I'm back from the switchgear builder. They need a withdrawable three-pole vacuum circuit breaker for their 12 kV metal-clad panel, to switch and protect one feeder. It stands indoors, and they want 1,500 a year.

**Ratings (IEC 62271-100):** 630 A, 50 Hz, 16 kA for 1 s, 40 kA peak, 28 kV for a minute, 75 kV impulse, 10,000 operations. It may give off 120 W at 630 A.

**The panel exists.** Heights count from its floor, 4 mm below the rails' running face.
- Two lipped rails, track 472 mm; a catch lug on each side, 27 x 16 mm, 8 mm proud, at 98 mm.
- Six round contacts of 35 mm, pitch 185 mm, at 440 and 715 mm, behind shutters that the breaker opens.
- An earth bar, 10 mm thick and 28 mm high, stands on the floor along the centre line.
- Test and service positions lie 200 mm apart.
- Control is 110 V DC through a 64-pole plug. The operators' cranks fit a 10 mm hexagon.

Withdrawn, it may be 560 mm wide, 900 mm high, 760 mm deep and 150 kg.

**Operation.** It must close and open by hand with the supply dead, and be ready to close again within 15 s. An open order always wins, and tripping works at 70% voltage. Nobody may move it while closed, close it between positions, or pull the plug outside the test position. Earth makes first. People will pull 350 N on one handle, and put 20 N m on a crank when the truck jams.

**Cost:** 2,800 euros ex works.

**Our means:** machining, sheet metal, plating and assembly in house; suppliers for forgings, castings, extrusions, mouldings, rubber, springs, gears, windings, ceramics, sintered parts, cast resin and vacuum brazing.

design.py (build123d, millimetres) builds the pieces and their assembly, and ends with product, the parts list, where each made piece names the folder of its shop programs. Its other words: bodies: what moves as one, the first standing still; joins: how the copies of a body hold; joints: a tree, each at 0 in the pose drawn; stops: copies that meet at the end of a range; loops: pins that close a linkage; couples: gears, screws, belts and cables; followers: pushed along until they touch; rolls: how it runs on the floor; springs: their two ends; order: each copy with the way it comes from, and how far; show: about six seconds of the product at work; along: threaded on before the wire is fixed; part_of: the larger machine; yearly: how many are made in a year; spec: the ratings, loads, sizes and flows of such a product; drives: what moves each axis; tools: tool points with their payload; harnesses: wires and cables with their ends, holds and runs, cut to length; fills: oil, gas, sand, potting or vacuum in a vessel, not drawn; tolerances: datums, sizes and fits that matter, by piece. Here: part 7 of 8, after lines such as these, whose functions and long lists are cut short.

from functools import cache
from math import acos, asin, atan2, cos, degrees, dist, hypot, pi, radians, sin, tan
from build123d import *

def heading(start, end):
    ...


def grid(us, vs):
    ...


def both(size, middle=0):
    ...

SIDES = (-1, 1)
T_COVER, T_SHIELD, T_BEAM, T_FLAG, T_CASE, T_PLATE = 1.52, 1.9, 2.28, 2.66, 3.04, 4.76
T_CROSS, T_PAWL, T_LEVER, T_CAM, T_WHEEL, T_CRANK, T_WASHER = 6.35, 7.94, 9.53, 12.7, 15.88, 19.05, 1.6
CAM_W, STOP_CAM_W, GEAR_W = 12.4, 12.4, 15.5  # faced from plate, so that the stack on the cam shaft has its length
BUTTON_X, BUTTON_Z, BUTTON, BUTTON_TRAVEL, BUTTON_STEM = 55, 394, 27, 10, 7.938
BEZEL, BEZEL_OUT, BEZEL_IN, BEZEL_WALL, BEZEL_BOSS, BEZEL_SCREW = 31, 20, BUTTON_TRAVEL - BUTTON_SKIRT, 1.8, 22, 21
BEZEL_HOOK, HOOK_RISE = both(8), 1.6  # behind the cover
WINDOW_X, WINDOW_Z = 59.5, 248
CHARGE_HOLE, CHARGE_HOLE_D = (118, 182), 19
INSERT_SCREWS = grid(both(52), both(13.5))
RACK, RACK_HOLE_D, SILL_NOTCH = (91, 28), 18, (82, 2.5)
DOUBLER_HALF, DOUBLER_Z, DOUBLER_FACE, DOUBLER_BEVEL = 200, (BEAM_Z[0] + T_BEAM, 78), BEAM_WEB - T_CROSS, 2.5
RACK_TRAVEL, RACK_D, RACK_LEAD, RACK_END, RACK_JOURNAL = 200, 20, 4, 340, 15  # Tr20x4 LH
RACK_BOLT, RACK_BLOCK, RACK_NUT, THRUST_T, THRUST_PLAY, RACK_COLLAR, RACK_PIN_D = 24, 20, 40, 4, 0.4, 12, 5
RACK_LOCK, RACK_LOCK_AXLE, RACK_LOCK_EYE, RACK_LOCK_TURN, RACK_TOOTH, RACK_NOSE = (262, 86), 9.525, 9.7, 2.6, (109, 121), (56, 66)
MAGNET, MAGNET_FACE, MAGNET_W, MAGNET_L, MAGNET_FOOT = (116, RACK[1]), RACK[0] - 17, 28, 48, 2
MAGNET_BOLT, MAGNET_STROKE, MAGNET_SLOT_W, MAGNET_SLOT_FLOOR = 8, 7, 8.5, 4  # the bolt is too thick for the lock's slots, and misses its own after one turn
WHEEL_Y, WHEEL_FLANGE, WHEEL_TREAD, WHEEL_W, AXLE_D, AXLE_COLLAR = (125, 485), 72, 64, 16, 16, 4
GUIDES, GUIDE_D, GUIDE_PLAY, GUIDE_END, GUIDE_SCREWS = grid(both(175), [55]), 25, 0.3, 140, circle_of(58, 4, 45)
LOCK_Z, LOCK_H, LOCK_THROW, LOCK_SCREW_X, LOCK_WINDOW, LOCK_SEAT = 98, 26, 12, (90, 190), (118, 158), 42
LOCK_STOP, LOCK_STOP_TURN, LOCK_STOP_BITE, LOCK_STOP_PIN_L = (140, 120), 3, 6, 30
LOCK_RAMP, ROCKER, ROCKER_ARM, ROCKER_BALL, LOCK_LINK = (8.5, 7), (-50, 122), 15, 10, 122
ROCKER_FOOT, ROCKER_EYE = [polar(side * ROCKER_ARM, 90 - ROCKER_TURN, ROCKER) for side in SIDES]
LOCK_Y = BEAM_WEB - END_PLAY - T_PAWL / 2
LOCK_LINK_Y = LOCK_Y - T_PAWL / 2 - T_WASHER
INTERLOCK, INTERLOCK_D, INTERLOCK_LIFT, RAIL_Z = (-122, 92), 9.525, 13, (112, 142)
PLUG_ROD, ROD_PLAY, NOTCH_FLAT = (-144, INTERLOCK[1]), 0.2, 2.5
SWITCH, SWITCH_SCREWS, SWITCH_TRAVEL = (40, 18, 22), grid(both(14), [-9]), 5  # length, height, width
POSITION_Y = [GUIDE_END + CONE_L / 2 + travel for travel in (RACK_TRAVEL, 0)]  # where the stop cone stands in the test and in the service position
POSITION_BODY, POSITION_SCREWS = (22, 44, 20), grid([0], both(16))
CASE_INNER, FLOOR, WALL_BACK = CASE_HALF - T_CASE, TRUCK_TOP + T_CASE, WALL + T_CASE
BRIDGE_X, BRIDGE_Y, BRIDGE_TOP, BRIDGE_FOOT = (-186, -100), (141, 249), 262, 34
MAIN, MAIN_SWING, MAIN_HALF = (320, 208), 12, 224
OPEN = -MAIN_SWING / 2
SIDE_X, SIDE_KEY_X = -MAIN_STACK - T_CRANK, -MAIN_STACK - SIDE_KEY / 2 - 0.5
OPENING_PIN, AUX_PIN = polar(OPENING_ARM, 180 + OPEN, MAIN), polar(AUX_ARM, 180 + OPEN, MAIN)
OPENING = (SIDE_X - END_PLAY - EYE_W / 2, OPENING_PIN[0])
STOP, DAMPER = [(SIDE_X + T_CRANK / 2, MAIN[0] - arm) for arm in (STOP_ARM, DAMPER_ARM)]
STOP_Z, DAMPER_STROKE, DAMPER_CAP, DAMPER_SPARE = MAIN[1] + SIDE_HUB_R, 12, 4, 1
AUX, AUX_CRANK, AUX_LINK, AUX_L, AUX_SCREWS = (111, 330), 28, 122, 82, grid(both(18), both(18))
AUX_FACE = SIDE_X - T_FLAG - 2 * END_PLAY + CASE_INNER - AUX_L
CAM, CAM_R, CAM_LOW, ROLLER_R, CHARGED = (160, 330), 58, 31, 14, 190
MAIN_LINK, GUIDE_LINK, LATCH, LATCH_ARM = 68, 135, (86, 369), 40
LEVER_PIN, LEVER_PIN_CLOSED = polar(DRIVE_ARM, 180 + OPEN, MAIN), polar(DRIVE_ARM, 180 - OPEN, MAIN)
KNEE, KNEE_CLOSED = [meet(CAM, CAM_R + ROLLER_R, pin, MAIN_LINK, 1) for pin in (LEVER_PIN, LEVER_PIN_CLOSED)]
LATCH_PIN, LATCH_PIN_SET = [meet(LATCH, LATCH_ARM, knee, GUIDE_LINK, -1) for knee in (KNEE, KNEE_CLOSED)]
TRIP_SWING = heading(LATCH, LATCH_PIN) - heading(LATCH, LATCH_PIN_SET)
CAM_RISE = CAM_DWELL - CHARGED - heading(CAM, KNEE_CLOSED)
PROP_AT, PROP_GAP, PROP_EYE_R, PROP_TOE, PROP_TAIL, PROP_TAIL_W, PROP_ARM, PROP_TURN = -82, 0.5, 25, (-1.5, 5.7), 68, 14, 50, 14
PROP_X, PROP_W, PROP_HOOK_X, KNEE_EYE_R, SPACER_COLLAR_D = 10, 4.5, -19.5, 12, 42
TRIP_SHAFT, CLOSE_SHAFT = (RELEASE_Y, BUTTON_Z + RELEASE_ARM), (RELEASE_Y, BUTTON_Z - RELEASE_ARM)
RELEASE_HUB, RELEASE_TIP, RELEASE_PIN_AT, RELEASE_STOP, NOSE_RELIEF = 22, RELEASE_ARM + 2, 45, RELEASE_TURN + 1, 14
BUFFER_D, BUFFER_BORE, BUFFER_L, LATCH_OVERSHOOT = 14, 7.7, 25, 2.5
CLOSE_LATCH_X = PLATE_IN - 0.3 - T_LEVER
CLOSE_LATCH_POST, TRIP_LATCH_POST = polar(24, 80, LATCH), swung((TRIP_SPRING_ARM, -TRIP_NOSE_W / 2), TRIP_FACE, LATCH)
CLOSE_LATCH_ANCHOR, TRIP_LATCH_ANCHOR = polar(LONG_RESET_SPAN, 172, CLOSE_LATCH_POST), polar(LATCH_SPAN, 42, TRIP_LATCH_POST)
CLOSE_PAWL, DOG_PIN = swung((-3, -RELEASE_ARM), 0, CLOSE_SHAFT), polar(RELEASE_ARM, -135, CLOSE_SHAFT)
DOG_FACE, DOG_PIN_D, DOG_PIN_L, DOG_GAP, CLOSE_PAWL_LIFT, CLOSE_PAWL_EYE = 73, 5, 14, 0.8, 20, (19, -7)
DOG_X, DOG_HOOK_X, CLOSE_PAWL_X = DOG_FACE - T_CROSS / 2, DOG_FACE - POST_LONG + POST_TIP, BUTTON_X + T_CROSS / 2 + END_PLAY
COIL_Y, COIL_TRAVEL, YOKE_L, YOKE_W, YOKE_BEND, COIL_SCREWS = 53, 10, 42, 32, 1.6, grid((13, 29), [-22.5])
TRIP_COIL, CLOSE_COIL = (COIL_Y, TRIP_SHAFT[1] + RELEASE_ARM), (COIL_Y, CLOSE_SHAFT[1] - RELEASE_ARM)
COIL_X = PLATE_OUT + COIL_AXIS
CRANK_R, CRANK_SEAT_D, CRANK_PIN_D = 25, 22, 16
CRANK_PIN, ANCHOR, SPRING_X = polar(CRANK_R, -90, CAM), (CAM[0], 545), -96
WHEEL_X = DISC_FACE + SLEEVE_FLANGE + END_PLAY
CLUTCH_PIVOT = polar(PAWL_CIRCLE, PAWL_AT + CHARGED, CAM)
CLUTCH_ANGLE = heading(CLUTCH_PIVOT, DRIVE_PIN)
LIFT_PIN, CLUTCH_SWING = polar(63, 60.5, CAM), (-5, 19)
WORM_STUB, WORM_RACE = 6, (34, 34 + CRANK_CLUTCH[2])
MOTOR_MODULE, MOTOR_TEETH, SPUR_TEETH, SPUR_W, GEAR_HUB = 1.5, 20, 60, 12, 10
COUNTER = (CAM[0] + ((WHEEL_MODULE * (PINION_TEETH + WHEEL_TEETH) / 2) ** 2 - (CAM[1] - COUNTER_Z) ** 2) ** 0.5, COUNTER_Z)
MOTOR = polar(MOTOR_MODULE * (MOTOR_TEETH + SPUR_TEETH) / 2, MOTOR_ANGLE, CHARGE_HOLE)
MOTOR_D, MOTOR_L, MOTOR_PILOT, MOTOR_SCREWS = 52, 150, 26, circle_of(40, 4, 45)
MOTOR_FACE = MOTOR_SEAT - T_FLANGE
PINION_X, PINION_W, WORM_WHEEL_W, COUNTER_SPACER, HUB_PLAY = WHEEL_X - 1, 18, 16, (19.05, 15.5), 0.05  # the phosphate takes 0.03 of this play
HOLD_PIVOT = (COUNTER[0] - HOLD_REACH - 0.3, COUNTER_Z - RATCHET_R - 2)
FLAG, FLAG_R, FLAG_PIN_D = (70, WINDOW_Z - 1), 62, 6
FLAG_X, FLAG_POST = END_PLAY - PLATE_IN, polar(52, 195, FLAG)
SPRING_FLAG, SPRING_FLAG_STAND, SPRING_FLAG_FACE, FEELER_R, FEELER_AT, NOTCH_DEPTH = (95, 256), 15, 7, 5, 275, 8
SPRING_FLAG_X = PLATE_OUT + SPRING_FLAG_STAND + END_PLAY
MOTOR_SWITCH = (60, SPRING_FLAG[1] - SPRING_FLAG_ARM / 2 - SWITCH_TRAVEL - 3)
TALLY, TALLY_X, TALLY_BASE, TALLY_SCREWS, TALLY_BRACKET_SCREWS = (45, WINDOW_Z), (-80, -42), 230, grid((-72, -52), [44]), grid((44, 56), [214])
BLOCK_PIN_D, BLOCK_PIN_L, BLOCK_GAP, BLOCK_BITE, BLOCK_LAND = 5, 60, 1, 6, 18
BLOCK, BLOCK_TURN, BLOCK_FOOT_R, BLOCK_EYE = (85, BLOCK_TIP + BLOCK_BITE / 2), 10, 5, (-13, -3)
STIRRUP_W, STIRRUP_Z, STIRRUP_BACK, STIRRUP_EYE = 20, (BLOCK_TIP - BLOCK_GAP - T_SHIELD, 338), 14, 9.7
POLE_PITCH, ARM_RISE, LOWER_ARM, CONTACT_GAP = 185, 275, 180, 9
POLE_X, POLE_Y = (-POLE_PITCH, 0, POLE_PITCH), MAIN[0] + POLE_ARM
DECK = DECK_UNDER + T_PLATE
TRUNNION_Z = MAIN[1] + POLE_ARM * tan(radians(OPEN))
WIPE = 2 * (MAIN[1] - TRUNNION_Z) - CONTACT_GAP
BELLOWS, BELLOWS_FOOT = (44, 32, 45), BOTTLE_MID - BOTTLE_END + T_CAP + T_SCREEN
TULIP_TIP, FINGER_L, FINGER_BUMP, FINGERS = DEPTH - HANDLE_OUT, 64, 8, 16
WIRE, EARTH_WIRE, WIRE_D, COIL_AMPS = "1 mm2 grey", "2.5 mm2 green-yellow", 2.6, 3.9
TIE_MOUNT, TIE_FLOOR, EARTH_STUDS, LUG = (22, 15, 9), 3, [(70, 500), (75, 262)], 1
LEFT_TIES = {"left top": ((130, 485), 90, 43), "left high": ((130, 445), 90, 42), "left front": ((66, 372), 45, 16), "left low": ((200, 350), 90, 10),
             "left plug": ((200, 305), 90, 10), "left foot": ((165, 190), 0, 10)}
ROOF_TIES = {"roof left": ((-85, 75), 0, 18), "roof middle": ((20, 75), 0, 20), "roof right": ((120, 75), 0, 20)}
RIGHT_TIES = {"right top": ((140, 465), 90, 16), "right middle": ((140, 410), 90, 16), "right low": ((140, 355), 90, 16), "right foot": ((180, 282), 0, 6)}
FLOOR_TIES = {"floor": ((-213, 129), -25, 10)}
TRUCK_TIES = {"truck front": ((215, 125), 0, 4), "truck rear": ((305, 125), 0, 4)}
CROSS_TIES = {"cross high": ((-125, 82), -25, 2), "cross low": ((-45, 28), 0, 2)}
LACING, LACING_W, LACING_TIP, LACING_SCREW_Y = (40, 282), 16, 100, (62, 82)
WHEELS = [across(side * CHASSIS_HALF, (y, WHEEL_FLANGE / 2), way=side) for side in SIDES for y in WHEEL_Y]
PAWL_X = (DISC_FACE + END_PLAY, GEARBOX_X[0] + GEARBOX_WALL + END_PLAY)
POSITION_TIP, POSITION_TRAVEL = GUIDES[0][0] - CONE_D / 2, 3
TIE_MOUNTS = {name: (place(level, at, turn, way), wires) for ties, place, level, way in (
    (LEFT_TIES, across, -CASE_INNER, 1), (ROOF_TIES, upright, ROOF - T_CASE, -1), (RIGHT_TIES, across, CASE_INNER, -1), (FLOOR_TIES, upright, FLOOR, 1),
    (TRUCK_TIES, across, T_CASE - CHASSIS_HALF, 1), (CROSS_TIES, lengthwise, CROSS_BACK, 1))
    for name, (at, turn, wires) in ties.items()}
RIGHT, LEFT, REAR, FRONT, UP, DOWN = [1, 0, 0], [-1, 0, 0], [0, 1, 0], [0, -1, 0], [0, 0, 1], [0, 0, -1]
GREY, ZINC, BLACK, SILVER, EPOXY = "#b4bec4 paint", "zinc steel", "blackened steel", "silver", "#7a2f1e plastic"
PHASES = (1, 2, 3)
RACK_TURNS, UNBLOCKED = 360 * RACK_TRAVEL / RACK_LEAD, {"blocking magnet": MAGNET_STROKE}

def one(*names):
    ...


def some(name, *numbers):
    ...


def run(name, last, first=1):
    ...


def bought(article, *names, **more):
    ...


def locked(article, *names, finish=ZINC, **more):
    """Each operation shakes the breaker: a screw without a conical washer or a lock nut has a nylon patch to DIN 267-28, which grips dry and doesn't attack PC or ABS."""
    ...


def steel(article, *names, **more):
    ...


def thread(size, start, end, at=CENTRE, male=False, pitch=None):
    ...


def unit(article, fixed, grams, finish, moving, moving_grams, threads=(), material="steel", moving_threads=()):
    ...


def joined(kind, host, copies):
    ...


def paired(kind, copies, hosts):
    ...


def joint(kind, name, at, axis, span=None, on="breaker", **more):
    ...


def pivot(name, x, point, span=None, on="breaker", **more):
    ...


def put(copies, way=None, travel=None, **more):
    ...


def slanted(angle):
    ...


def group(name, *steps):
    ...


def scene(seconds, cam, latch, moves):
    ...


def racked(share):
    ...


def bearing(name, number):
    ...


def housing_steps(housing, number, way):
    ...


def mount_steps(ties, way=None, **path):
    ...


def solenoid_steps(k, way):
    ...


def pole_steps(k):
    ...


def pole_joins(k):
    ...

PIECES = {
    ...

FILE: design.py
    **locked("shoulder screw DIN 923 M6x3", "Auxiliary link pivot", "Flag pivot", "Lock link pivot", material="steel", threads=[thread(6, 0, -9, male=True)]),
    **locked("shoulder screw DIN 923 M6x5", "Close block pivot", material="steel", threads=[thread(6, 0, -9, male=True)]),
    **locked("shoulder screw DIN 923 M6x8", "Pawl pivot", material="steel", threads=[thread(6, 0, -9, male=True)]),
    **locked("shoulder screw DIN 923 M6x10", "Lock bar screw", material="steel", threads=[thread(6, 0, -9, male=True)]),
    **locked("shoulder screw ISO 7379 10x12", "Opening rod pivot", material="steel", threads=[thread(8, 0, -13, male=True)]),
    **steel("eye bolt DIN 444 M10x190", "Opening rod", threads=[thread(10, 190, 158, male=True)]),
    **steel("hexagon spacer M6x15, male and female", "Flag spacer", threads=[thread(6, 0, -10, male=True), thread(6, SPRING_FLAG_STAND, 3)]),
    **steel("hexagon spacer M6x20, female", "Prop tie", threads=[thread(6, *both(PROP_X))]),
    **bought("weld stud ISO 13918 PT M4x12, A2", "Stem guide stud", material="stainless steel 304", finish="stainless steel", threads=[thread(4, 12, 1.5, male=True)]),
    **steel("lock nut M20x1.5 for shock absorbers", "Damper nut", threads=[thread(20, 0, 6, pitch=1.5)]),
    **steel("parallel key DIN 6885 A 8x7x63", "Pole lever key"),
    **steel("parallel key DIN 6885 A 8x7x36", "Drive lever key"),
    **steel("parallel key DIN 6885 B 8x7x18", "Side lever key"),
    **steel("parallel key DIN 6885 B 8x7x12", "Cam shaft key", "Stop cam key"),
    **steel("drawn cup needle bush HK 1212", "Roller needle bush"),
    **steel("drawn cup needle bush HK 1616", "Crank needle bush"),
    **steel("drawn cup roller clutch with bearings HFL 1226, 12 N m", "Crank clutch"),
    **steel("grooved pin ISO 8740 3x20", "Release lever pin"),
    **steel("grooved pin ISO 8740 4x24", "Spur gear pin"),
    **steel("coiled spring pin ISO 8748 5x14", "Pawl limit pin"),
    **steel("grooved pin ISO 8745 5x14", "Close dog pin"),
    **steel("coiled spring pin ISO 8748 5x24", "Racking collar pin"),
    **steel("grooved pin ISO 8740 5x28", "Countershaft pin"),
    **steel("grooved pin ISO 8740 8x40", "Crank cross pin"),
    **steel("grooved pin ISO 8741 4x16", "Counter pin"),
    **steel("coiled spring pin ISO 8748 5x60", "Blocking pin"),
    **steel("grooved pin ISO 8741 6x14", "Latch rest"),
    **steel("grooved pin ISO 8741 8x30", "Lock stop pin"),
    **steel("grooved pin ISO 8741 8x70", "Latch stop", "Prop stop"),
    **steel("grooved pin ISO 8741 10x28", "Drive pin"),
    **steel("grooved pin with neck DIN 1469 4x12", "Close block post", "Prop post"),
    **steel("grooved pin with neck DIN 1469 4x16", "Outer post", "Lever post", "Anchor post"),
    **steel("grooved pin with neck DIN 1469 4x20", "Release post", "Prop anchor"),
    **steel("grooved pin with neck DIN 1469 4x25", "Inner post", "Close post"),
    **steel("grooved pin with clip groove DIN 1469 8x25", "Clutch pawl pin"),
    **steel("shaft collar DIN 705 B 15", "Racking collar"),  # its pin hole is opened to 5 on assembly
    **steel("shaft collar DIN 705 A 30", "Main shaft collar", threads=[{**thread(8, 0, 0), "from": [22.5, 0, 8], "to": [15, 0, 8]}]),
    **bought("sintered bronze thrust washer 15x28x4", "Thrust bearing", material="sintered bronze", finish="bronze"),
    **steel("wrapped plain bush 16x18x15", "Wheel bush"),
    **steel("wrapped plain bush 25x28x20", "Guide liner"),
    **steel("washer 8.4x35x3", "Cam shaft washer"),
    **steel("washer DIN 9021 4.3x12x1", "Retaining washer"),
    **steel("washer DIN 9021 6.4x18x1.6", "Jaw washer"),
    **steel("conical washer 6.4x10x0.7, serrated", "Truck plate washer", "Shield washer"),
    **steel("conical washer 6.4x12x1.6", "Ramp washer", "Beam end washer", "Gear housing washer", "Earth lug washer"),
    **steel("conical washer 8.4x18x2", "Cam shaft lock washer", "Earth washer", "Bush washer"),
    **steel("conical washer 10.5x20x2", "Link washer", "Terminal washer"),
    **steel("conical washer 10.5x24x2", "Axle washer", "Guide rod washer"),
    **steel("conical washer 13x24x2.5", "Arm washer", "Rod washer"),
    **steel("weld tab 6.3x0.8", "Earth tab"),
    **steel("mounting rail EN 60715 35x7.5", "Terminal rail"),
    **bought("snap-in plastic bush 3/8 x 15/32 in, for 1/8 in sheet", "Interlock bush", material="acetal (POM)", finish="black plastic"),
    **bought("polyurethane buffer sleeve 14x7.7x25, 90 Shore A", "Buffer", material="rubber PU", finish="black rubber"),
    **bought("rubber snap-in grommet 32x24", "Grommet", material="rubber EPDM", finish="black rubber"),
    **bought("rubber snap-in grommet 40x32", "Roof grommet", material="rubber EPDM", finish="black rubber"),
    **bought("rubber blind grommet 25", "Eye plug", material="rubber EPDM", finish="black rubber"),
    **bought("garter spring, wire 1.2, coil 6, ring 57 at 60 N, non-magnetic", "Garter spring", material="stainless steel 304", finish="stainless steel", grams=16),
    **bought("screw-on saddle for cable ties, M3", "Tie mount", material="PA6", finish="white plastic"),
    **bought("terminal strip, 6 fuse blocks of 4 mm2, 500 V, with fuses 5x20 for 150 V DC: 2 T6.3 A, 4 T2 A", "Terminal strip",
             material="PA6", finish="grey plastic", grams=110),
    **bought("bulkhead housing size 24B for a central lever", "Socket housing", material="aluminium A380", finish="#23272d paint", grams=190,
             threads=[thread(3, 22, 12, at) for at in INSERT_SCREWS]),
    **bought("heavy-duty pin insert, 64 poles, 250 V 10 A", "Socket insert", material="PC", finish="#a9b5ad plastic", grams=130),
    **unit("planetary gear motor 110 V DC 120 W, 1000 rpm, 0.75 N m", "Motor case", 1500, "black paint", "Motor shaft", 50, [thread(5, 0, -10, at) for at in MOTOR_SCREWS]),
    **unit("hydraulic shock absorber M20x1.5, stroke 12, 25 J", "Damper", 130, BLACK, "Damper rod", 12, [thread(20, 0, 75, male=True, pitch=1.5)]),
    **unit("rotary auxiliary switch, 8 NO and 8 NC, 250 V 10 A", "Auxiliary switch", 330, "grey plastic", "Auxiliary switch rotor",
           60, [thread(4, 0, 12, at) for at in AUX_SCREWS], "PC",
           [thread(6, AUX_FACE, AUX_FACE - 9, (AUX_CRANK, 0))]),
    **unit("plunger position switch, 2 NO and 2 NC, 250 V 6 A", "Position switch", 35, "black plastic", "Position switch plunger",
           5, [thread(4, 0, 10, at) for at in POSITION_SCREWS], "PA6"),
    **unit("plunger limit switch, 2 NO and 2 NC, 250 V DC 4 A", "Motor switch", 30, "black plastic", "Motor switch plunger", 5, material="PA6"),
    **unit("solenoid bolt 110 V DC 8 W, continuous duty, 8 x 7 stroke, sprung out, with varistor", "Blocking magnet", 190, "black paint", "Blocking magnet bolt", 8),
    **unit("stroke counter, five digits, sprung lever", "Counter", 60, "black plastic", "Counter lever", 4,
           [{**thread(4, 0, 0), "from": [y - TALLY[0], TALLY_BASE - WINDOW_Z, x - TALLY_X[1]], "to": [y - TALLY[0], TALLY_BASE - WINDOW_Z + 9, x - TALLY_X[1]]}
            for x, y in TALLY_SCREWS], "ABS"),
}

BODIES = {
    "breaker": one("Case shell"),
    # The thrust washers float between block and screw
    "front beam": [*one("Front beam", "Beam doubler", "Left beam end", "Right beam end", "Cam rail", "Plug rail", "Truck plate", "Thrust block", "Lock spring"),
                   *[copy for name in ("Truck plate screw", "Truck plate washer", "Truck plate nut") for copy in run(name, 5)],
                   *run("Lock bar screw", 6), *run("Lock bar nut", 6), *run("Beam end screw", 4), *run("Beam end washer", 4), *run("Rod cheek", 2),
                   *[copy for name in ("Beam plate", "Guide rod", "Guide rod screw", "Guide rod washer", "Stop cone", "Cone screw", "Thrust block bolt", "Thrust bearing")
                     for copy in run(name, 2)]],
    "racking screw": one("Racking screw") + run("Racking collar", 2) + run("Racking collar pin", 2),
    "racking lock": one("Racking lock"),
    "lock stop": one("Lock stop", "Lock stop pin"),
    "blocking magnet": one("Blocking magnet bolt"),
    "lock bar 1": one("Left lock bar"),
    "lock bar 2": ["Right lock bar-1", "Lock link washer-2", "Lock link pivot-2"],
    "lock rocker": one("Lock rocker", "Lock link washer", "Lock link pivot"),
    "lock link": one("Lock link"),
    **{f"position switch {k}": some("Position switch plunger", k) for k in (1, 2)},
    **{f"wheel {k}": some("Wheel", k) + some("Wheel bush", k) for k in range(1, 5)},
    "interlock rod": one("Interlock rod", "Interlock clip", "Stirrup clip"),
    "stirrup": one("Stirrup", "Stirrup spring"),
    "plug rod": ["Plug rod-1", "Interlock clip-2"],
    "motor": one("Motor shaft", "Motor pinion", "Pinion set screw"),
    "worm": one("Worm shaft", "Spur gear", "Spur gear pin", "Crank sleeve clip") + run("Worm bearing inner", 2),
    "crank sleeve": one("Crank sleeve", "Crank clutch"),
    "countershaft": [*one("Countershaft", "Countershaft spacer", "Countershaft clip", "Ratchet", "Charging pinion", "Worm wheel", "Countershaft bearing inner",
                          "Tail bearing inner"), *run("Countershaft pin", 3)],
    "holding pawl": one("Holding pawl"),
    "charging gear": one("Charging gear", "Drive pin"),
    "cam shaft": [*one("Cam shaft", "Cam", "Stop cam", "Stop cam key", "Long cam spacer", "Short cam spacer", "Spring crank", "Crank cross pin", "Crank pin", "Spring eye clip",
                       "Clutch disc", "Clutch pawl pin", "Clutch pawl clip", "Pawl spring seat", "Pawl spring", "Gear sleeve", "Cam shaft washer", "Cam shaft lock washer",
                       "Cam shaft screw"), *some("Shaft bearing inner", 1, 4), *run("Cam shaft key", 2), *some("Shaft ring", 1, 2, 5)],
    "clutch pawl": one("Clutch pawl", "Pawl limit pin"),
    "prop latch": run("Prop latch", 2) + one("Prop tie", "Prop post") + run("Prop tie screw", 2),
    "spring rod": one("Spring rod", "Crank needle bush", "Closing spring seat", "Closing spring"),
    "spring sleeve": ["Spring sleeve-1", "Closing spring seat-2", "Spring anchor-1", "Spring eye clip-2"],  # the eye also rocks on the anchor
    "close button": ["Close button-1", "Button stem-2", "Button clip-2"],
    "close coil": ["Coil plunger-2", "Coil pin-2", "Coil clip-2"],
    "close lever": ["Close lever-1", "Pawl pivot-2"],
    "close pawl": ["Close pawl-1", "Close post-2"],
    "close shaft": [*one("Close shaft", "Close dog", "Close dog pin", "Close post"), *run("Blocking pin", 2), "Release lever pin-2", *run("Shaft clip", 8, 5)],
    "close latch": ["Close latch-1", "Lever post-2"],
    "close block": one("Close block", "Close block post"),
    "open button": one("Open button", "Button stem", "Button clip"),
    "trip coil": one("Coil plunger", "Coil pin", "Coil clip"),
    "trip shaft": one("Trip shaft", "Trip lever", "Release lever pin", "Release post") + some("Shaft clip", 3, 4),
    "trip latch": one("Trip latch", "Lever post"),
    "guide link": ["Latch pin-1", *some("Link clip", 3, 6), *run("Guide link", 2)],
    "main link": one("Knee pin", "Lever pin") + run("Main link", 2) + some("Link clip", 1, 2, 4, 5),  # the lever pin is free to turn between its clips
    "cam roller": one("Cam roller", "Roller needle bush"),
    "main shaft": [*one("Main shaft", "Drive lever", "Drive lever key", "Side lever", "Main shaft collar", "Collar set screw", "Opening rod pivot", "Auxiliary link pivot"),
                   *run("Pole lever", 6), *run("Pole lever set screw", 6), *run("Pole lever key", 3), *run("Side lever key", 2), *run("Main shaft spacer", 2),
                   *some("Shaft bearing inner", 2, 3), *some("Shaft ring", 3, 4, 6)],
    **{f"contact {k}": [f"{name}-{k}" for name in ("Moving stem", "Moving contact", "Bellows shield", "Push rod", "Rod head", "Rod washer", "Rod stud", "Rod nut")]
       + some("Contact spring seat", k + 3) for k in PHASES},
    **{f"trunnion {k}": some("Trunnion", k) + some("Contact spring seat", k) for k in PHASES},
    "opening rod": one("Opening rod", "Opening spring cap", "Opening rod nut"),
    "damper": one("Damper rod"),
    "auxiliary link": one("Auxiliary link"),
    "auxiliary switch": ["Auxiliary switch rotor-1", "Auxiliary link pivot-2"],
    "position flag": one("Position flag", "Counter pin"),
    "counter": one("Counter lever"),
    "spring flag": ["Charge flag-1", "Flag plate-1", "Lever post-3"],
    "motor switch": one("Motor switch plunger"),
}

JOINS = [
    *joined("weld", "Chassis-1", one("Front cross plate", "Cross rib", "Rear cross plate") + run("Hold down", 2)),
    *joined("weld", "Front cross plate-1", run("Keeper", 2) + one("Cross rib")),
    *joined("weld", "Front beam-1", run("Beam plate", 2) + run("Rod cheek", 2) + one("Beam doubler", "Cam rail", "Plug rail")),
    *paired("weld", run("Rod cheek", 2), run("Beam plate", 2)),
    *joined("glue", "Cover-1", one("Fascia foil", "Rating plate", "Window pane")),
    ["Test label-1", "Shield-1", "glue"],
    ["Earth tab-1", "Cover-1", "weld"],
    ["Flag plate-1", "Charge flag-1", "glue"],
    *paired("overmould", one("Open button", "Close button"), run("Button stem", 2)),
    ["Terminal strip-1", "Terminal rail-1", "snap"],
    *joined("press", "Case shell-1", run("Case nut", 4)),
    *joined("press", "Case back-1", run("Case back nut", 6) + run("Shield nut", 4) + run("Hood nut", 4) + run("Rail nut", 2) + run("Board standoff", 6)),
    *joined("press", "Socket hood-1", run("Socket nut", 4)),
    *paired("press", run("Cover nut", 4), run("Cover bracket", 4)),
    *joined("press", "Socket housing-1", run("Socket stud", 2)),
    *joined("press", "Rear cross plate-1", run("Earth nut", 4)),
    *joined("press", "Close shaft-1", run("Blocking pin", 2)),
    *joined("press", "Front beam-1", run("Truck plate nut", 5) + run("Lock bar nut", 6)),
    *paired("press", run("Guide liner", 4), some("Guide bush", 1, 1, 2, 2)),
    *paired("press", run("Wheel bush", 4), run("Wheel", 4)),
    *joined("press", "Web-1", some("Web nut", 1, 2, 3, 7, 8, 9)),
    *joined("press", "Web-2", some("Web nut", 4, 5, 6, 10, 11, 12)),
    *joined("press", "Bridge-1", run("Bridge nut", 4) + one("Stop clinch nut")),
    *joined("press", "Pole deck-1", run("Deck nut", 4)),
    *joined("press", "Left side plate-1", run("Plate foot nut", 2) + run("Plate wall nut", 4) + one("Outer post", "Inner post", "Latch stop", "Prop stop", "Prop anchor")),
    *joined("press", "Right side plate-1", [*run("Plate foot nut", 4, 3), *run("Plate wall nut", 8, 5), *some("Outer post", 2, 3), "Inner post-2", "Close post-3", "Latch rest-1"]),
    *paired("press", run("Buffer", 5), run("Buffer pin", 4) + one("Latch stop")),
    *paired("press", one("Roller needle bush", "Crank needle bush", "Crank clutch", "Clutch pawl pin"), one("Cam roller", "Spring rod", "Crank sleeve", "Clutch disc")),
    *paired("press", run("Lever post", 3), one("Trip latch", "Close latch", "Charge flag")),
    *paired("press", run("Release lever pin", 2) + one("Release post", "Close post"), 2 * one("Trip lever", "Close dog")),
    *paired("press", ["Close post-2", *one("Close dog pin", "Pawl limit pin", "Prop post")], one("Close pawl", "Close dog", "Clutch pawl", "Prop latch")),
    *paired("press", run("Shaft bearing outer", 4, 2), run("Bearing housing", 3)),
    ["Pawl spring seat-2", "Gear housing-1", "press"],
    *joined("press", "Countershaft-1", one("Countershaft bearing inner", "Tail bearing inner")),
    *joined("press", "Knee pin-1", run("Main link", 2)),
    *joined("press", "Worm shaft-1", run("Worm bearing inner", 2)),
    *paired("press", run("Countershaft pin", 3), one("Ratchet", "Charging pinion", "Worm wheel")),
    *paired("press", run("Racking collar pin", 2), run("Racking collar", 2)),
    *paired("press", one("Spur gear pin", "Crank cross pin", "Crank pin", "Drive pin", "Pawl spring seat", "Counter pin"),
            one("Spur gear", "Spring crank", "Spring crank", "Charging gear", "Clutch disc", "Position flag")),
    *paired("snap", run("Interlock bush", 4), one("Case shell", "Interlock bracket", "Case shell", "Case back")),
    *paired("press", one("Lock stop pin", "Close block post", "Anchor post"), one("Lock stop", "Close block", "Left side plate")),
    *paired("press", run("Closing spring seat", 2), one("Spring rod", "Spring sleeve")),
    *paired("press", run("Coil core", 2) + run("Coil pin", 2), run("Coil yoke", 2) + run("Coil plunger", 2)),
    *paired("glue", run("Coil winding", 2) + run("Coil wrap", 2), run("Coil bobbin", 2) + run("Coil winding", 2)),
    *[join for k in PHASES for join in pole_joins(k)],
    *paired("glue", run("Arm sleeve", 6), run("Contact arm", 6)),
]

JOINTS = [
    # In its panel the front beam stands still and the breaker rolls back.
    {**joint("slide", "racking", (GUIDES[1][0], GUIDE_END - 35, GUIDES[1][1]), FRONT, (0, RACK_TRAVEL), after=UNBLOCKED), "moves": "front beam"},
    joint("hinge", "racking screw", (RACK[0], DOUBLER_FACE - RACK_BLOCK / 2, RACK[1]), REAR, (0, RACK_TURNS), "front beam", after=UNBLOCKED),
    *[joint("slide", f"lock bar {k}", (side * LOCK_WINDOW[0], LOCK_Y, LOCK_Z), [-side, 0, 0], (0, LOCK_THROW), "front beam") for k, side in enumerate(SIDES, 1)],

    joint("hinge", "lock rocker", (ROCKER[0], LOCK_Y, ROCKER[1]), FRONT, on="front beam"),
    joint("hinge", "lock link", (ROCKER_EYE[0], LOCK_LINK_Y - T_FLAG / 2, ROCKER_EYE[1]), FRONT, on="lock rocker"),
    joint("hinge", "lock stop", (LOCK_STOP[0], LOCK_Y, LOCK_STOP[1]), FRONT, (0, LOCK_STOP_TURN), "front beam"),
    joint("slide", "blocking magnet", (MAGNET_FACE, *MAGNET), LEFT, (0, MAGNET_STROKE)),
    joint("slide", "position switch 1", (POSITION_TIP - 10, POSITION_Y[0], GUIDES[0][1]), RIGHT, (0, POSITION_TRAVEL)),
    joint("slide", "position switch 2", (POSITION_TIP - 10, POSITION_Y[1], GUIDES[0][1]), RIGHT, (-POSITION_TRAVEL, 0)),
    *[joint("hinge", f"wheel {k}", (at * Pos(Z=AXLE_COLLAR + WHEEL_W / 2)).position, RIGHT) for k, at in enumerate(WHEELS, 1)],
    joint("slide", "interlock rod", (*INTERLOCK, FLOOR), UP, (0, INTERLOCK_LIFT)),
    joint("slide", "stirrup", (*INTERLOCK, sum(STIRRUP_Z) / 2), DOWN, (0, INTERLOCK_LIFT - BLOCK_GAP), "interlock rod"),
    joint("slide", "plug rod", (*PLUG_ROD, FLOOR), UP, (0, INTERLOCK_LIFT)),
    pivot("racking lock", RACK[0], RACK_LOCK, (0, RACK_LOCK_TURN)),

    joint("hinge", "charging gear", (WHEEL_X + GEAR_W / 2, *CAM), LEFT, after={"close button": BUTTON_TRAVEL, "cam shaft": 0}),
    pivot("countershaft", PINION_X, COUNTER),
    joint("hinge", "worm", (CHARGE_HOLE[0], COUNTER[0], CHARGE_HOLE[1]), REAR),
    joint("hinge", "crank sleeve", (CHARGE_HOLE[0], sum(WORM_RACE) / 2, CHARGE_HOLE[1]), REAR, on="worm"),  # free one way only
    joint("hinge", "motor", (MOTOR[0], MOTOR_FACE, MOTOR[1]), FRONT),
    pivot("holding pawl", PAWL_X[1] + T_PAWL / 2, HOLD_PIVOT, (-9, 0)),
    # The gear takes the cam shaft with it by the clutch pawl; in the closing stroke the shaft runs ahead of the gear.
    joint("hinge", "cam shaft", (WHEEL_X + GEAR_W / 2, *CAM), LEFT, on="charging gear", after={"close button": BUTTON_TRAVEL, "charging gear": CHARGED}),
    pivot("clutch pawl", PAWL_X[0] + T_PAWL / 2, CLUTCH_PIVOT, CLUTCH_SWING, "cam shaft"),
    pivot("spring sleeve", SPRING_X, ANCHOR, (-8, 8)),
    joint("slide", "spring rod", (SPRING_X, CAM[0], ANCHOR[1] - 115), UP, (0, 2 * CRANK_R), "spring sleeve"),

    joint("slide", "close button", (BUTTON_X, BEZEL_IN, BUTTON_Z), REAR, (0, BUTTON_TRAVEL)),
    joint("slide", "close coil", (COIL_X, COIL_Y + YOKE_L / 2, CLOSE_COIL[1]), FRONT, (0, COIL_TRAVEL)),
    pivot("close lever", BUTTON_X, CLOSE_SHAFT, (-RELEASE_STOP, 0)),
    pivot("close pawl", CLOSE_PAWL_X + T_PAWL / 2, CLOSE_PAWL, (-5, CLOSE_PAWL_LIFT), "close lever"),
    pivot("close shaft", 0, CLOSE_SHAFT, (-RELEASE_STOP, 0)),
    pivot("close block", FLAG_X + T_PLATE / 2, BLOCK, (-BLOCK_TURN, 0)),
    pivot("close latch", CLOSE_LATCH_X + T_LEVER / 2, LATCH, (-10, 0)),
    joint("slide", "open button", (-BUTTON_X, BEZEL_IN, BUTTON_Z), REAR, (0, BUTTON_TRAVEL)),
    joint("slide", "trip coil", (-COIL_X, COIL_Y + YOKE_L / 2, TRIP_COIL[1]), FRONT, (0, COIL_TRAVEL)),
    pivot("trip shaft", 0, TRIP_SHAFT, (0, RELEASE_STOP)),
    pivot("trip latch", 0, LATCH, (-TRIP_SWING, LATCH_OVERSHOOT), after={"open button": BUTTON_TRAVEL, "charging gear": CHARGED, "cam shaft": 0, "main shaft": 0}),

    pivot("main shaft", 0, MAIN, (0, MAIN_SWING), after={"trip latch": 0}),
    pivot("main link", 0, LEVER_PIN, on="main shaft"),
    pivot("cam roller", 0, KNEE, on="main link"),
    pivot("guide link", 0, LATCH_PIN, on="trip latch"),
    pivot("prop latch", PROP_X + PROP_W / 2, CAM, (-PROP_TURN, 0)),
    *[joint("slide", f"contact {k}", (x, POLE_Y, DECK + BELLOWS_FOOT), UP, (0, CONTACT_GAP)) for k, x in zip(PHASES, POLE_X)],
    *[joint("slide", f"trunnion {k}", (x, POLE_Y, TRUNNION_Z), UP, (0, CONTACT_GAP + WIPE)) for k, x in zip(PHASES, POLE_X)],
    pivot("opening rod", OPENING[0], OPENING_PIN, on="main shaft"),
    joint("slide", "damper", (*DAMPER, BRIDGE_TOP), DOWN, (0, DAMPER_STROKE - DAMPER_SPARE)),
    pivot("auxiliary link", SIDE_X - T_FLAG / 2, AUX_PIN, on="main shaft"),
    pivot("auxiliary switch", AUX_L - CASE_INNER, AUX),
    pivot("position flag", FLAG_X + T_FLAG / 2, FLAG),
    pivot("counter", TALLY_X[1], TALLY, (-36, 0)),
    pivot("spring flag", SPRING_FLAG_X + T_FLAG / 2, SPRING_FLAG, (0, 8)),
    joint("slide", "motor switch", (SPRING_FLAG_X + T_FLAG / 2, *MOTOR_SWITCH), DOWN, (0, SWITCH_TRAVEL)),
]

ORDER = [
    *[step for k in PHASES for step in pole_steps(k)],
    group("poles", put("Pole deck-1"), put(run("Deck nut", 2), RIGHT, 20), put(run("Deck nut", 4, 3), LEFT, 20), *[put(f"@pole {k}", UP, 520) for k in PHASES],
          put(run("Pole bolt", 12), DOWN, 50), put(run("Contact spring seat", 6, 4), DOWN, 120), put(run("Contact spring", 3), DOWN, 120),
          put(run("Contact spring seat", 3), DOWN, 60)),

    *[group(f"web {k}", put(f"Web-{k}"), put(run("Web nut", 3 * k, 3 * k - 2), UP, 20), put(run("Web nut", 3 * k + 6, 3 * k + 4), DOWN, 20),
            *housing_steps(f"Bearing housing-{k}", k + 1, way)) for k, way in ((1, LEFT), (2, RIGHT))],
    group("main shaft", put("Main shaft-1"), put("Pole lever key-2", slanted(OPEN + 90), 20), put("Drive lever key-1", slanted(OPEN - 90), 20), put("Drive lever-1", RIGHT, 260),
          put("Pole lever-3", LEFT, 220), put("Pole lever-4", RIGHT, 220), put("Main shaft spacer-1", LEFT, 200), put(["Main shaft spacer-2", "Trunnion-2"], RIGHT, 200),
          put("@web 1", LEFT, 160), put("@web 2", RIGHT, 160), put("Shaft ring-3", LEFT, 110), put("Shaft ring-4", RIGHT, 110), put("Side lever key-1", slanted(OPEN - 90), 20),
          put("Side lever key-2", slanted(OPEN + 90), 20), put("Side lever-1", LEFT, 110), put("Shaft ring-6", LEFT, 90),
          put("Main shaft collar-1", RIGHT, 110), put("Collar set screw-1", REAR, 20),
          put(some("Pole lever key", 1, 3), slanted(OPEN + 90), 20), put(some("Pole lever", 1, 2), LEFT, 90), put(some("Pole lever", 5, 6), RIGHT, 90),
          put("Trunnion-1", LEFT, 80), put("Trunnion-3", RIGHT, 80), put(run("Pole lever set screw", 6), slanted(OPEN + 180), 20)),

    group("worm shaft", put("Worm shaft-1"), put(bearing("Worm bearing", 1), FRONT, 130), put(bearing("Worm bearing", 2), REAR, 50)),
    group("countershaft", put("Countershaft-1"), put(bearing("Countershaft bearing", 1), RIGHT, 130), put("Countershaft spacer-1", RIGHT, 120)),
    group("crank sleeve", put("Crank sleeve-1"), put("Crank clutch-1", REAR, 30)),
    group("motor", put(one("Motor case", "Motor shaft")), put("Motor flange-1", REAR, 40), put(run("Motor screw", 4), REAR, 30), put("Motor pinion-1", REAR, 40),
          put("Pinion set screw-1", [cos(pi / MOTOR_TEETH), 0, sin(pi / MOTOR_TEETH)], 20)),
    group("gearbox", put("Gear housing-1"), put("@worm shaft", REAR, 240), put(run("Retaining washer", 2), REAR, 40), put(run("Retaining screw", 2), REAR, 40),
          put("Pawl spring seat-2", RIGHT, 20), put("Pawl spring-2", UP, 80), put("Holding pawl-1", UP, 70),
          put("Pawl pivot-1", RIGHT, 30), put(one("Ratchet", "Charging pinion"), UP, 70), put("Worm wheel-1", UP, 70), put("@countershaft", LEFT, 130),
          put(bearing("Tail bearing", 1), RIGHT, 20), put("Countershaft clip-1", UP, 40), put(run("Countershaft pin", 3), UP, 60),
          put("Spur gear-1", REAR, 40), put("Spur gear pin-1", UP, 70), put("@crank sleeve", FRONT, 60), put("Crank sleeve clip-1", UP, 20)),
    group("right plate", put("Right side plate-1"), put(run("Plate foot nut", 4, 3), UP, 20), put(run("Plate wall nut", 8, 5), FRONT, 20),
          put(["Inner post-2", "Latch rest-1"], LEFT, 30), put(["Outer post-2", "Outer post-3", "Close post-3", "Lifting pin-1", *run("Buffer pin", 4, 3)], RIGHT, 30),
          put(run("Stop pin nut", 5, 3), LEFT, 20), put("Flag spacer-1", RIGHT, 30), put("Flag nut-2", LEFT, 20), *housing_steps("Floating housing-1", 1, RIGHT),
          put("@gearbox", RIGHT, 60), put(run("Gear housing washer", 4), LEFT, 30), put(run("Gear housing screw", 4), LEFT, 30)),
    group("cam roller", put("Cam roller-1"), put("Roller needle bush-1", RIGHT, 20)),
    group("toggle", put("Trip latch-1"), put("Lever post-1", LEFT, 20), put("Guide link-1", LEFT, 20), put("@cam roller", RIGHT, 20), put("Guide link-2", RIGHT, 20),
          put(one("Latch pin", "Knee pin"), LEFT, 50), put("Main link-1", LEFT, 20), put("Main link-2", RIGHT, 20), put(some("Link clip", 2, 3, 5, 6), FRONT, 25)),
    group("cams", put("Cam shaft-1"), put(one("Cam shaft key"), UP, 20), put("Cam-1", LEFT, 90), put("Long cam spacer-1", LEFT, 80), put("Short cam spacer-1", RIGHT, 100),
          put("Prop latch-1", LEFT, 80), put("Prop post-1", LEFT, 20), put("Prop tie-1", RIGHT, 30), put("Prop tie screw-1", LEFT, 20),
          put("Prop latch-2", RIGHT, 100), put("Prop tie screw-2", RIGHT, 20), put("Stop cam key-1", UP, 20), put("Stop cam-1", RIGHT, 90), put("Shaft ring-5", RIGHT, 80)),
    group("close latch", put("Close latch-1"), put("Lever post-2", LEFT, 20)),
    group("close block", put("Close block-1"), put("Close block post-1", RIGHT, 20)),
    group("close lever", put("Close lever-1"), put("Close pawl-1", RIGHT, 20), put("Pawl pivot-2", RIGHT, 30), put("Close post-2", LEFT, 30)),
    group("close dog", put("Close dog-1"), put(one("Close dog pin", "Close post"), LEFT, 30)),
    group("crank", put("Spring crank-1"), put("Crank pin-1", LEFT, 30)),
    group("clutch", put("Clutch disc-1"), put("Pawl spring seat-1", RIGHT, 20), put("Pawl spring-1", slanted(CLUTCH_ANGLE + 90), 30),
          put("Clutch pawl-1", slanted(CLUTCH_ANGLE + 90), 50), put("Clutch pawl pin-1", LEFT, 30), put("Clutch pawl clip-1", slanted(CLUTCH_ANGLE + 90), 30),
          put("Pawl limit pin-1", RIGHT, 20)),
    group("charging gear", put("Charging gear-1"), put("Drive pin-1", LEFT, 30)),
    group("closing spring", put("Spring rod-1"), put("Crank needle bush-1", LEFT, 30), put("Closing spring seat-1", UP, 150), put("Closing spring-1", UP, 150),
          put("Closing spring seat-2", UP, 20), put("Spring sleeve-1", UP, 140)),
    group("position flag", put("Position flag-1"), put("Counter pin-1", LEFT, 20)),
    group("charge flag", put("Charge flag-1"), put("Lever post-3", LEFT, 20), put("Flag plate-1", FRONT, 10)),
    group("counter", put("Counter bracket-1"), put(one("Counter", "Counter lever"), UP, 20), put(run("Counter screw", 2), DOWN, 40)),
    *solenoid_steps(1, LEFT), *solenoid_steps(2, RIGHT),
    group("mechanism", put("Left side plate-1"), put(run("Plate foot nut", 2), UP, 20), put(run("Plate wall nut", 4), FRONT, 20),
          put(one("Inner post", "Anchor post", "Prop anchor"), RIGHT, 30),
          put("@close block", RIGHT, 30), put("Close block pivot-1", RIGHT, 30), put("Close block nut-1", LEFT, 20), put("Reset spring-3", FRONT, 80),
          put(["Outer post-1", *run("Buffer pin", 2)], LEFT, 30), put(run("Stop pin nut", 2), RIGHT, 20), *housing_steps("Bearing housing-3", 4, LEFT),
          put(run("Plate post", 2), RIGHT, 20), put(run("Post washer", 2), LEFT, 20), put(run("Post screw", 2), LEFT, 30),
          put("Spring anchor-1", RIGHT, 100), put("@cams", RIGHT, 120), put("@toggle", path=[[0, 0, -60], [120, 0, 0]]),
          put("Long latch spacer-1", FRONT, 80), put("Latch axle-1", LEFT, 90), put("Long reset spring-3", path=[[0, 0, 32], [0, 45, 0], [60, 0, 0]]),
          put("Trip latch spring-1", path=[[0, -6, 7], [0, 15, 13], [60, 0, 0]]), put("Short latch spacer-1", RIGHT, 50), put("@close latch", RIGHT, 40),
          put("@right plate", RIGHT, 100), *[put(f"Post {name}-{k}", RIGHT, 30) for name in ("washer", "screw") for k in (3, 4)],
          put("Long reset spring-1", slanted(heading(CLOSE_LATCH_POST, CLOSE_LATCH_ANCHOR) - 90), 170),
          put(run("Buffer", 2), LEFT, 30), put(run("Buffer", 4, 3), RIGHT, 30), put("Close shaft-1", RIGHT, 200), put(run("Blocking pin", 2), UP, 62),
          put("Trip shaft-1", LEFT, 100), put(run("Shaft clip", 6), UP, 20), put("Buffer-5", FRONT, 50), put(one("Latch stop", "Prop stop"), LEFT, 100),
          put("Interlock bracket-1", LEFT, 120), put(run("Interlock bracket screw", 2), LEFT, 20), put("Interlock bush-2", UP, 12),
          put("Trip lever-1", LEFT, 30), put("Release lever pin-1", slanted(RELEASE_PIN_AT + 180), 50), put("Release post-1", LEFT, 40), put("Reset spring-1", UP, 90),
          put("@solenoid 1", LEFT, 60), put(run("Coil screw", 2), LEFT, 50), put("@solenoid 2", RIGHT, 60), put(run("Coil screw", 4, 3), RIGHT, 50),
          put("Shaft ring-2", RIGHT, 60), put("Cam shaft key-2", UP, 20), put("@clutch", RIGHT, 60), put(one("Motor switch", "Motor switch plunger"), RIGHT, 40),
          put(run("Motor switch washer", 2), RIGHT, 40), put(run("Motor switch screw", 2), RIGHT, 40), put("@charge flag", RIGHT, 40), put("Flag pivot-2", RIGHT, 30),
          put("Long reset spring-2", FRONT, 40), put("@close lever", RIGHT, 50), put(some("Shaft clip", 7, 8), FRONT, 40), put("@close dog", RIGHT, 40),
          put("Release lever pin-2", FRONT, 40), put("Reset spring-4", FRONT, 40), put("Reset spring-2", path=[[0, 9, 12], [40, 0, 0]]),
          put("Gear sleeve-1", RIGHT, 50), put("@charging gear", path=[[19, 0, 0], [0, 0, 3]]),
          put("Cam shaft washer-1", RIGHT, 20), put("Cam shaft lock washer-1", RIGHT, 20), put("Cam shaft screw-1", RIGHT, 30),
          put("Shaft ring-1", LEFT, 40), put("@crank", LEFT, 40), put("Crank cross pin-1", FRONT, 60), put("@closing spring", LEFT, 50),
          put("Spring eye clip-1", DOWN, 30), put("Spring eye clip-2", UP, 30)),

    group("bridge", put("Bridge-1"), put(run("Bridge nut", 4), UP, 20), put(one("Damper", "Damper rod"), UP, 40), put("Damper nut-1", DOWN, 30), put("Damper nut-2", UP, 70),
          put("Stop clinch nut-1", DOWN, 20), put("Stop nut-1", UP, 20), put("Stop screw-1", UP, 50)),
    *[group(f"cover bracket {k}", put(f"Cover bracket-{k}"), put(f"Cover nut-{k}", REAR, 20)) for k in range(1, 5)],
    group("socket", put("Socket hood-1"), put(run("Socket nut", 4), path=[[0, 15, 0], [0, 0, -70]]), put("Socket housing-1", FRONT, 20), put("Socket stud-1", DOWN, 20),
          put("Socket stud-2", UP, 20), put(run("Socket screw", 4), FRONT, 40), put("Socket insert-1", FRONT, 50), put(run("Insert screw", 4), FRONT, 20)),
    *[group(f"button {k}", put(f"Button stem-{k}"), put(button, FRONT, 30)) for k, button in enumerate(one("Open button", "Close button"), 1)],
    group("cover", put("Cover-1"), put(one("Earth tab", "Window pane"), REAR, 70), put(one("Left handle", "Right handle"), FRONT, 20), put(run("Handle rivet", 4), FRONT, 30),
          put(run("Bezel", 2), path=[[0, 0, -HOOK_RISE], [0, -40, 0]]), put(run("Bezel screw", 2), FRONT, 30), put(run("Bezel nut", 2), REAR, 70),
          put(one("Fascia foil", "Rating plate"), FRONT, 30), put(run("Button spring", 2), FRONT, 40), put("@button 1", FRONT, 70), put("@button 2", FRONT, 70),
          put(run("Button clip", 2), UP, 20)),

    group("lock stop", put("Lock stop-1"), put("Lock stop pin-1", REAR, 20)),
    group("lock rocker", put("Lock link pivot-1"), put("Lock link-1", REAR, 20), put("Lock link washer-1", REAR, 20), put("Lock rocker-1", REAR, 20)),
    *[group(f"guide bush {k}", put(f"Guide bush-{k}"), put(f"Guide liner-{2 * k - 1}", FRONT, 30), put(f"Guide liner-{2 * k}", REAR, 30)) for k in (1, 2)],
    group("earth contact", put("Left earth jaw-1"), put("Jaw bolt-1", LEFT, 70), put("Jaw spacer-1", RIGHT, 60), put("Right earth jaw-1", RIGHT, 60),
          *[put(copy, RIGHT, 60) for copy in one("Jaw spring", "Jaw washer", "Jaw nut")]),
    # Thrust washers and front collar are held in line until the racking screw has passed through them
    group("front beam", put("Front beam-1"), put("Beam doubler-1", path=[[0, -10, 0], [0, 0, 30], [0, -70, 0]]),
          put("Beam plate-1", LEFT, 20), put("Beam plate-2", RIGHT, 20), put(run("Rod cheek", 2), path=[[0, 0, 30], [0, -40, 0]]), put(one("Cam rail", "Plug rail"), REAR, 20),
          put(some("Truck plate nut", 1, 3), path=[[0, 10, 0], [0, 0, 30], [0, -40, 0]]), put(some("Truck plate nut", 2, 4, 5), path=[[0, 10, 0], [0, 0, -30], [0, -40, 0]]),
          put(run("Lock bar nut", 6), REAR, 20), put("Left lock bar-1", LEFT, 260), put("Lock spring-1", RIGHT, 290), put("Right lock bar-1", RIGHT, 260),
          *[put(lever, path=[[0, -32, 0], [0, 0, -20], [0, -70, 0]]) for lever in ("@lock stop", "@lock rocker")], put(run("Lock bar screw", 6), FRONT, 90),
          put("Lock link washer-2", path=[[0, 0, -20], [0, -70, 0]]), put("Lock link pivot-2", FRONT, 90),
          put("Left beam end-1", LEFT, 40), put("Right beam end-1", RIGHT, 40),
          put(run("Beam end washer", 2), RIGHT, 30), put(run("Beam end washer", 4, 3), LEFT, 30), put(run("Beam end screw", 2), RIGHT, 30),
          put(run("Beam end screw", 4, 3), LEFT, 30),
          put(run("Guide rod", 2), REAR, 20), put(run("Guide rod washer", 2), FRONT, 100), put(run("Guide rod screw", 2), FRONT, 100),
          put("Thrust block-1", path=[[0, 0, 25], [0, -80, 0]]),
          put(run("Thrust block bolt", 2) + ["Thrust bearing-2"], REAR, 30), *[put(ring, path=[[0, 0, 25], [0, -80, 0]]) for ring in one("Thrust bearing", "Racking collar")]),
    group("truck", put("Chassis-1"), put("Front cross plate-1", FRONT, 20), put("Cross rib-1", DOWN, 20), put("Rear cross plate-1", REAR, 20),
          put("Hold down-1", LEFT, 20), put("Hold down-2", RIGHT, 20),
          put(run("Keeper", 2), FRONT, 20), put(run("Earth nut", 4), REAR, 20), put("@guide bush 1", FRONT, 120), put("@guide bush 2", FRONT, 120),
          put(run("Bush washer", 8), REAR, 120), put(run("Bush screw", 8), REAR, 120),
          put("Racking nut-1", REAR, 120), put(run("Racking nut bolt", 2), REAR, 120), put("Racking screw-1", FRONT, 272, lead=-RACK_LEAD, at=[RACK[0], 0, RACK[1]]),
          put("@front beam", FRONT, 320), put("Racking collar pin-1", path=[[40, 0, 0], [0, 0, 30], [0, -60, 0]]),
          put("Truck plate-1", FRONT, 30), put(run("Truck plate washer", 5), FRONT, 20), put(run("Truck plate screw", 5), FRONT, 20),
          put("Racking collar-2", REAR, 30), put("Racking collar pin-2", LEFT, 40), put(run("Stop cone", 2), REAR, 30), put(run("Cone screw", 2), REAR, 70),
          put("Racking lock-1", path=[[0, 20, 0], [-18, 0, 0], [0, 6, -22], [0, 55, 0], [0, 0, -160]]), put("Racking lock axle-1", LEFT, 480),
          put(run("Racking lock clip", 2), UP, 20), put("@earth contact", DOWN, 70), put(run("Earth washer", 4), FRONT, 30), put(run("Earth screw", 4), FRONT, 30),
          put(one("Blocking magnet", "Blocking magnet bolt"), path=[[-25, 0, 0], [0, 75, 0], [0, 0, -60]]), put(run("Magnet screw", 2), path=[[0, 0, 45], [0, 100, 0], [0, 0, -80]]),
          *mount_steps(CROSS_TIES, path=[[0, 90, 0], [0, 0, -110]]),
          *[step for k, (side, run_out) in enumerate(grid(SIDES, (60, -60)), 1) for step in (
              put(f"Wheel axle-{k}", [side, 0, 0], 30), *[put(f"Axle {name}-{k}", path=[[-18 * side, 0, 0], [0, run_out, 0], [0, 0, -50]]) for name in ("washer", "screw")])],
          put(run("Position switch", 2) + run("Position switch plunger", 2), DOWN, 70), put(run("Position switch screw", 4), LEFT, 20), *mount_steps(TRUCK_TIES, RIGHT),
          *[step for first, out, into in ((1, LEFT, RIGHT), (3, RIGHT, LEFT)) for step in (
              put(run("Wheel bush", first + 1, first), out, 30), put(run("Wheel", first + 1, first), out, 30), put(run("Wheel clip", first + 1, first), FRONT, 30),
              put(f"Shutter ramp-{(first + 1) // 2}", out, 30), *[put(run(f"Ramp {name}", first + 1, first), into, 20) for name in ("washer", "screw")])]),
    group("case back", put("Case back-1"), put(run("Case back nut", 3), RIGHT, 20), put(run("Case back nut", 6, 4), LEFT, 20),
          put(run("Shield nut", 4) + run("Hood nut", 4), DOWN, 40), put(run("Board standoff", 6) + run("Rail nut", 2), REAR, 20), *mount_steps(ROOF_TIES, DOWN),
          put("Interlock bush-4", UP, 12)),

    put("Case shell-1"), put([*run("Case nut", 4), *some("Interlock bush", 1, 3), "Grommet-1"], UP, 20), *mount_steps(LEFT_TIES, RIGHT),
    *mount_steps(RIGHT_TIES, LEFT), *mount_steps(FLOOR_TIES, UP),
    put("@main shaft", UP, 430), put(run("Web bolt", 6), DOWN, 30),
    put("Opening rod-1", LEFT, 20), put("Opening rod pivot-1", LEFT, 40), put("@bridge", path=[[0, 0, 170], [0, -10, 0]]), put(run("Bridge bolt", 4), DOWN, 30),
    put("Opening spring-1", UP, 160), put("Opening spring cap-1", UP, 50), put("Opening rod nut-1", UP, 40),
    put(one("Auxiliary switch", "Auxiliary switch rotor"), FRONT, 140), put(run("Auxiliary switch screw", 4), LEFT, 20), put("Auxiliary link-1", FRONT, 140),
    put("Auxiliary link pivot-1", LEFT, 20), put("Auxiliary link pivot-2", RIGHT, 20),
    put("@mechanism", UP, 460), put(run("Plate foot bolt", 4), DOWN, 30), put("Lever pin-1", path=[[-54, 0, 0], [0, -170, 0]]), put(some("Link clip", 1, 4), FRONT, 170),
    put("@position flag", slanted(heading(LEVER_PIN, FLAG)), 170), put("Flag pivot-1", path=[[25, 0, 0], [0, 0, 40], [0, -80, 0]]),
    put("Flag nut-1", LEFT, 20), put("@counter", path=[[-5, 0, 0], [0, -70, 0]]), put(run("Counter bracket screw", 2), LEFT, 60),
    put("@case back", UP, 440), put(run("Case back screw", 3), LEFT, 20), put(run("Case back screw", 6, 4), RIGHT, 20), put(run("Plate wall bolt", 8), REAR, 20),
    put("Stirrup-1", path=[[0, 0, -38], [0, -110, 0]]), put("Stirrup spring-1", RIGHT, 30),
    put("Interlock spring-1", path=[[-22, 0, 0], [0, -110, 0]]), put("Interlock rod-1", DOWN, 290), put("Interlock clip-1", FRONT, 30),
    put("Stirrup clip-1", RIGHT, 30), put("Interlock spring-2", path=[[0, 0, -25], [0, -110, 0]]), put("Plug rod-1", DOWN, 450), put("Interlock clip-2", FRONT, 30),
    put("@poles", UP, 120), put(run("Web bolt", 12, 7), UP, 30), put(run("Deck bolt", 2), LEFT, 30), put(run("Deck bolt", 4, 3), RIGHT, 30), put(run("Rod nut", 3), DOWN, 50),
    put(one("Control board", "Terminal rail"), FRONT, 260), put("Terminal strip-1", FRONT, 260), put(run("Board screw", 6) + run("Rail screw", 2), FRONT, 260),
    put("@motor", FRONT, 230), put(run("Motor flange screw", 2), FRONT, 210), put("Lacing bar-1", FRONT, 100), put(run("Lacing bar screw", 2), RIGHT, 20),
    put(run("Earth stud", 2), LEFT, 30), put(run("Earth stud nut", 2), RIGHT, 20), put("Roof grommet-1", UP, 20), put(run("Earth lug washer", 2), RIGHT, 20),
    put(run("Earth lug nut", 2), RIGHT, 20), put("Eye plug-1", LEFT, 20), put("Eye plug-2", RIGHT, 20),
    put("@socket", UP, 20), put(run("Hood screw", 4), UP, 90),
    *[put(f"@cover bracket {k}", FRONT, 110) for k in range(1, 5)], put(run("Bracket screw", 4), LEFT, 20), put(run("Bracket screw", 8, 5), RIGHT, 20),
    put("@truck", DOWN, 60), put(run("Case bolt", 4), DOWN, 180),
    put(run("Contact arm", 6), REAR, 20), put(run("Arm washer", 6), REAR, 150), put(run("Arm bolt", 6), REAR, 180), put(run("Arm sleeve", 6), REAR, 160),
    put(run("Tulip ring", 12), REAR, 40),
    *[put(run("Tulip finger", 6 * k + 6, 6 * k + 1), [cos(2 * pi * k / FINGERS), 0, sin(2 * pi * k / FINGERS)], 20) for k in range(FINGERS)],
    put(run("Garter spring", 12), in_place="wound"),  # stretched round the fingers and hooked shut
    put("Shield-1", FRONT, 160), put(run("Shield washer", 4), UP, 250), put(run("Shield screw", 4), UP, 250), put("@cover", FRONT, 80), put(run("Cover screw", 4), FRONT, 40),
    put("Test label-1", FRONT, 30),
]

SET, STROKE, LATCH_CLEARED = -TRIP_SWING, 360 - CHARGED, 8
SHOW = [
    {"move": {"lock bar 2": LOCK_THROW}, "seconds": 0.2},
    {"move": {"lock bar 2": 0, **UNBLOCKED}, "seconds": 0.2},
    scene(1.2, 0, 0, racked(0.6)),
    scene(0.4, 0, SET, racked(0.8)),
    scene(0.4, 0, SET, racked(1)),
    scene(0.4, 0, SET, {"close button": BUTTON_TRAVEL, "close coil": COIL_TRAVEL}),
    scene(0.15, LATCH_CLEARED, SET, {}),
    *[scene(0.15, CAM_RISE * k / 5, SET, {}) for k in range(1, 6)],
    scene(0.15, STROKE, SET, {}),
    scene(0.3, STROKE, SET, {"close button": 0, "close coil": 0}),
    scene(0.4, STROKE, SET, {"open button": BUTTON_TRAVEL, "trip coil": COIL_TRAVEL}),
    *[scene(0.12, STROKE, SET * k / 4, {}) for k in (3, 2, 1, 0)],
    scene(0.3, STROKE, 0, {"open button": 0, "trip coil": 0}),
    scene(1.3, STROKE, 0, racked(0)),
]


def tied(*names):
    """A cable tie on each of these mounts."""
    holds = {}
    for number, (name, (place, wires)) in enumerate(TIE_MOUNTS.items(), 1):
        if name in names:
            holds[name] = {"tie": f"Tie mount-{number}", "at": list((place * Pos(Z=TIE_MOUNT[2] + bundle(wires))).position), "along": list(place.x_axis.direction)}
    return holds


def bundle(wires):
    """The radius of a bundle."""
    return 0.6 * WIRE_D * wires**0.5


def laced(x, wires):
    return {"tie": "Lacing bar-1", "at": [x, LACING[0] + T_PLATE + bundle(wires), LACING[1]], "along": RIGHT}


def breakout(at, along):
    return {"at": list(at), "along": along}


def wire_end(copy, by, out, pins):
    """Terminals or leads of a unit, numbered from 1."""
    return {"on": copy, "by": by, "at": [sum(values) / len(pins) for values in zip(*pins)], "out": out, "pins": {str(k): list(pin) for k, pin in enumerate(pins, 1)}}
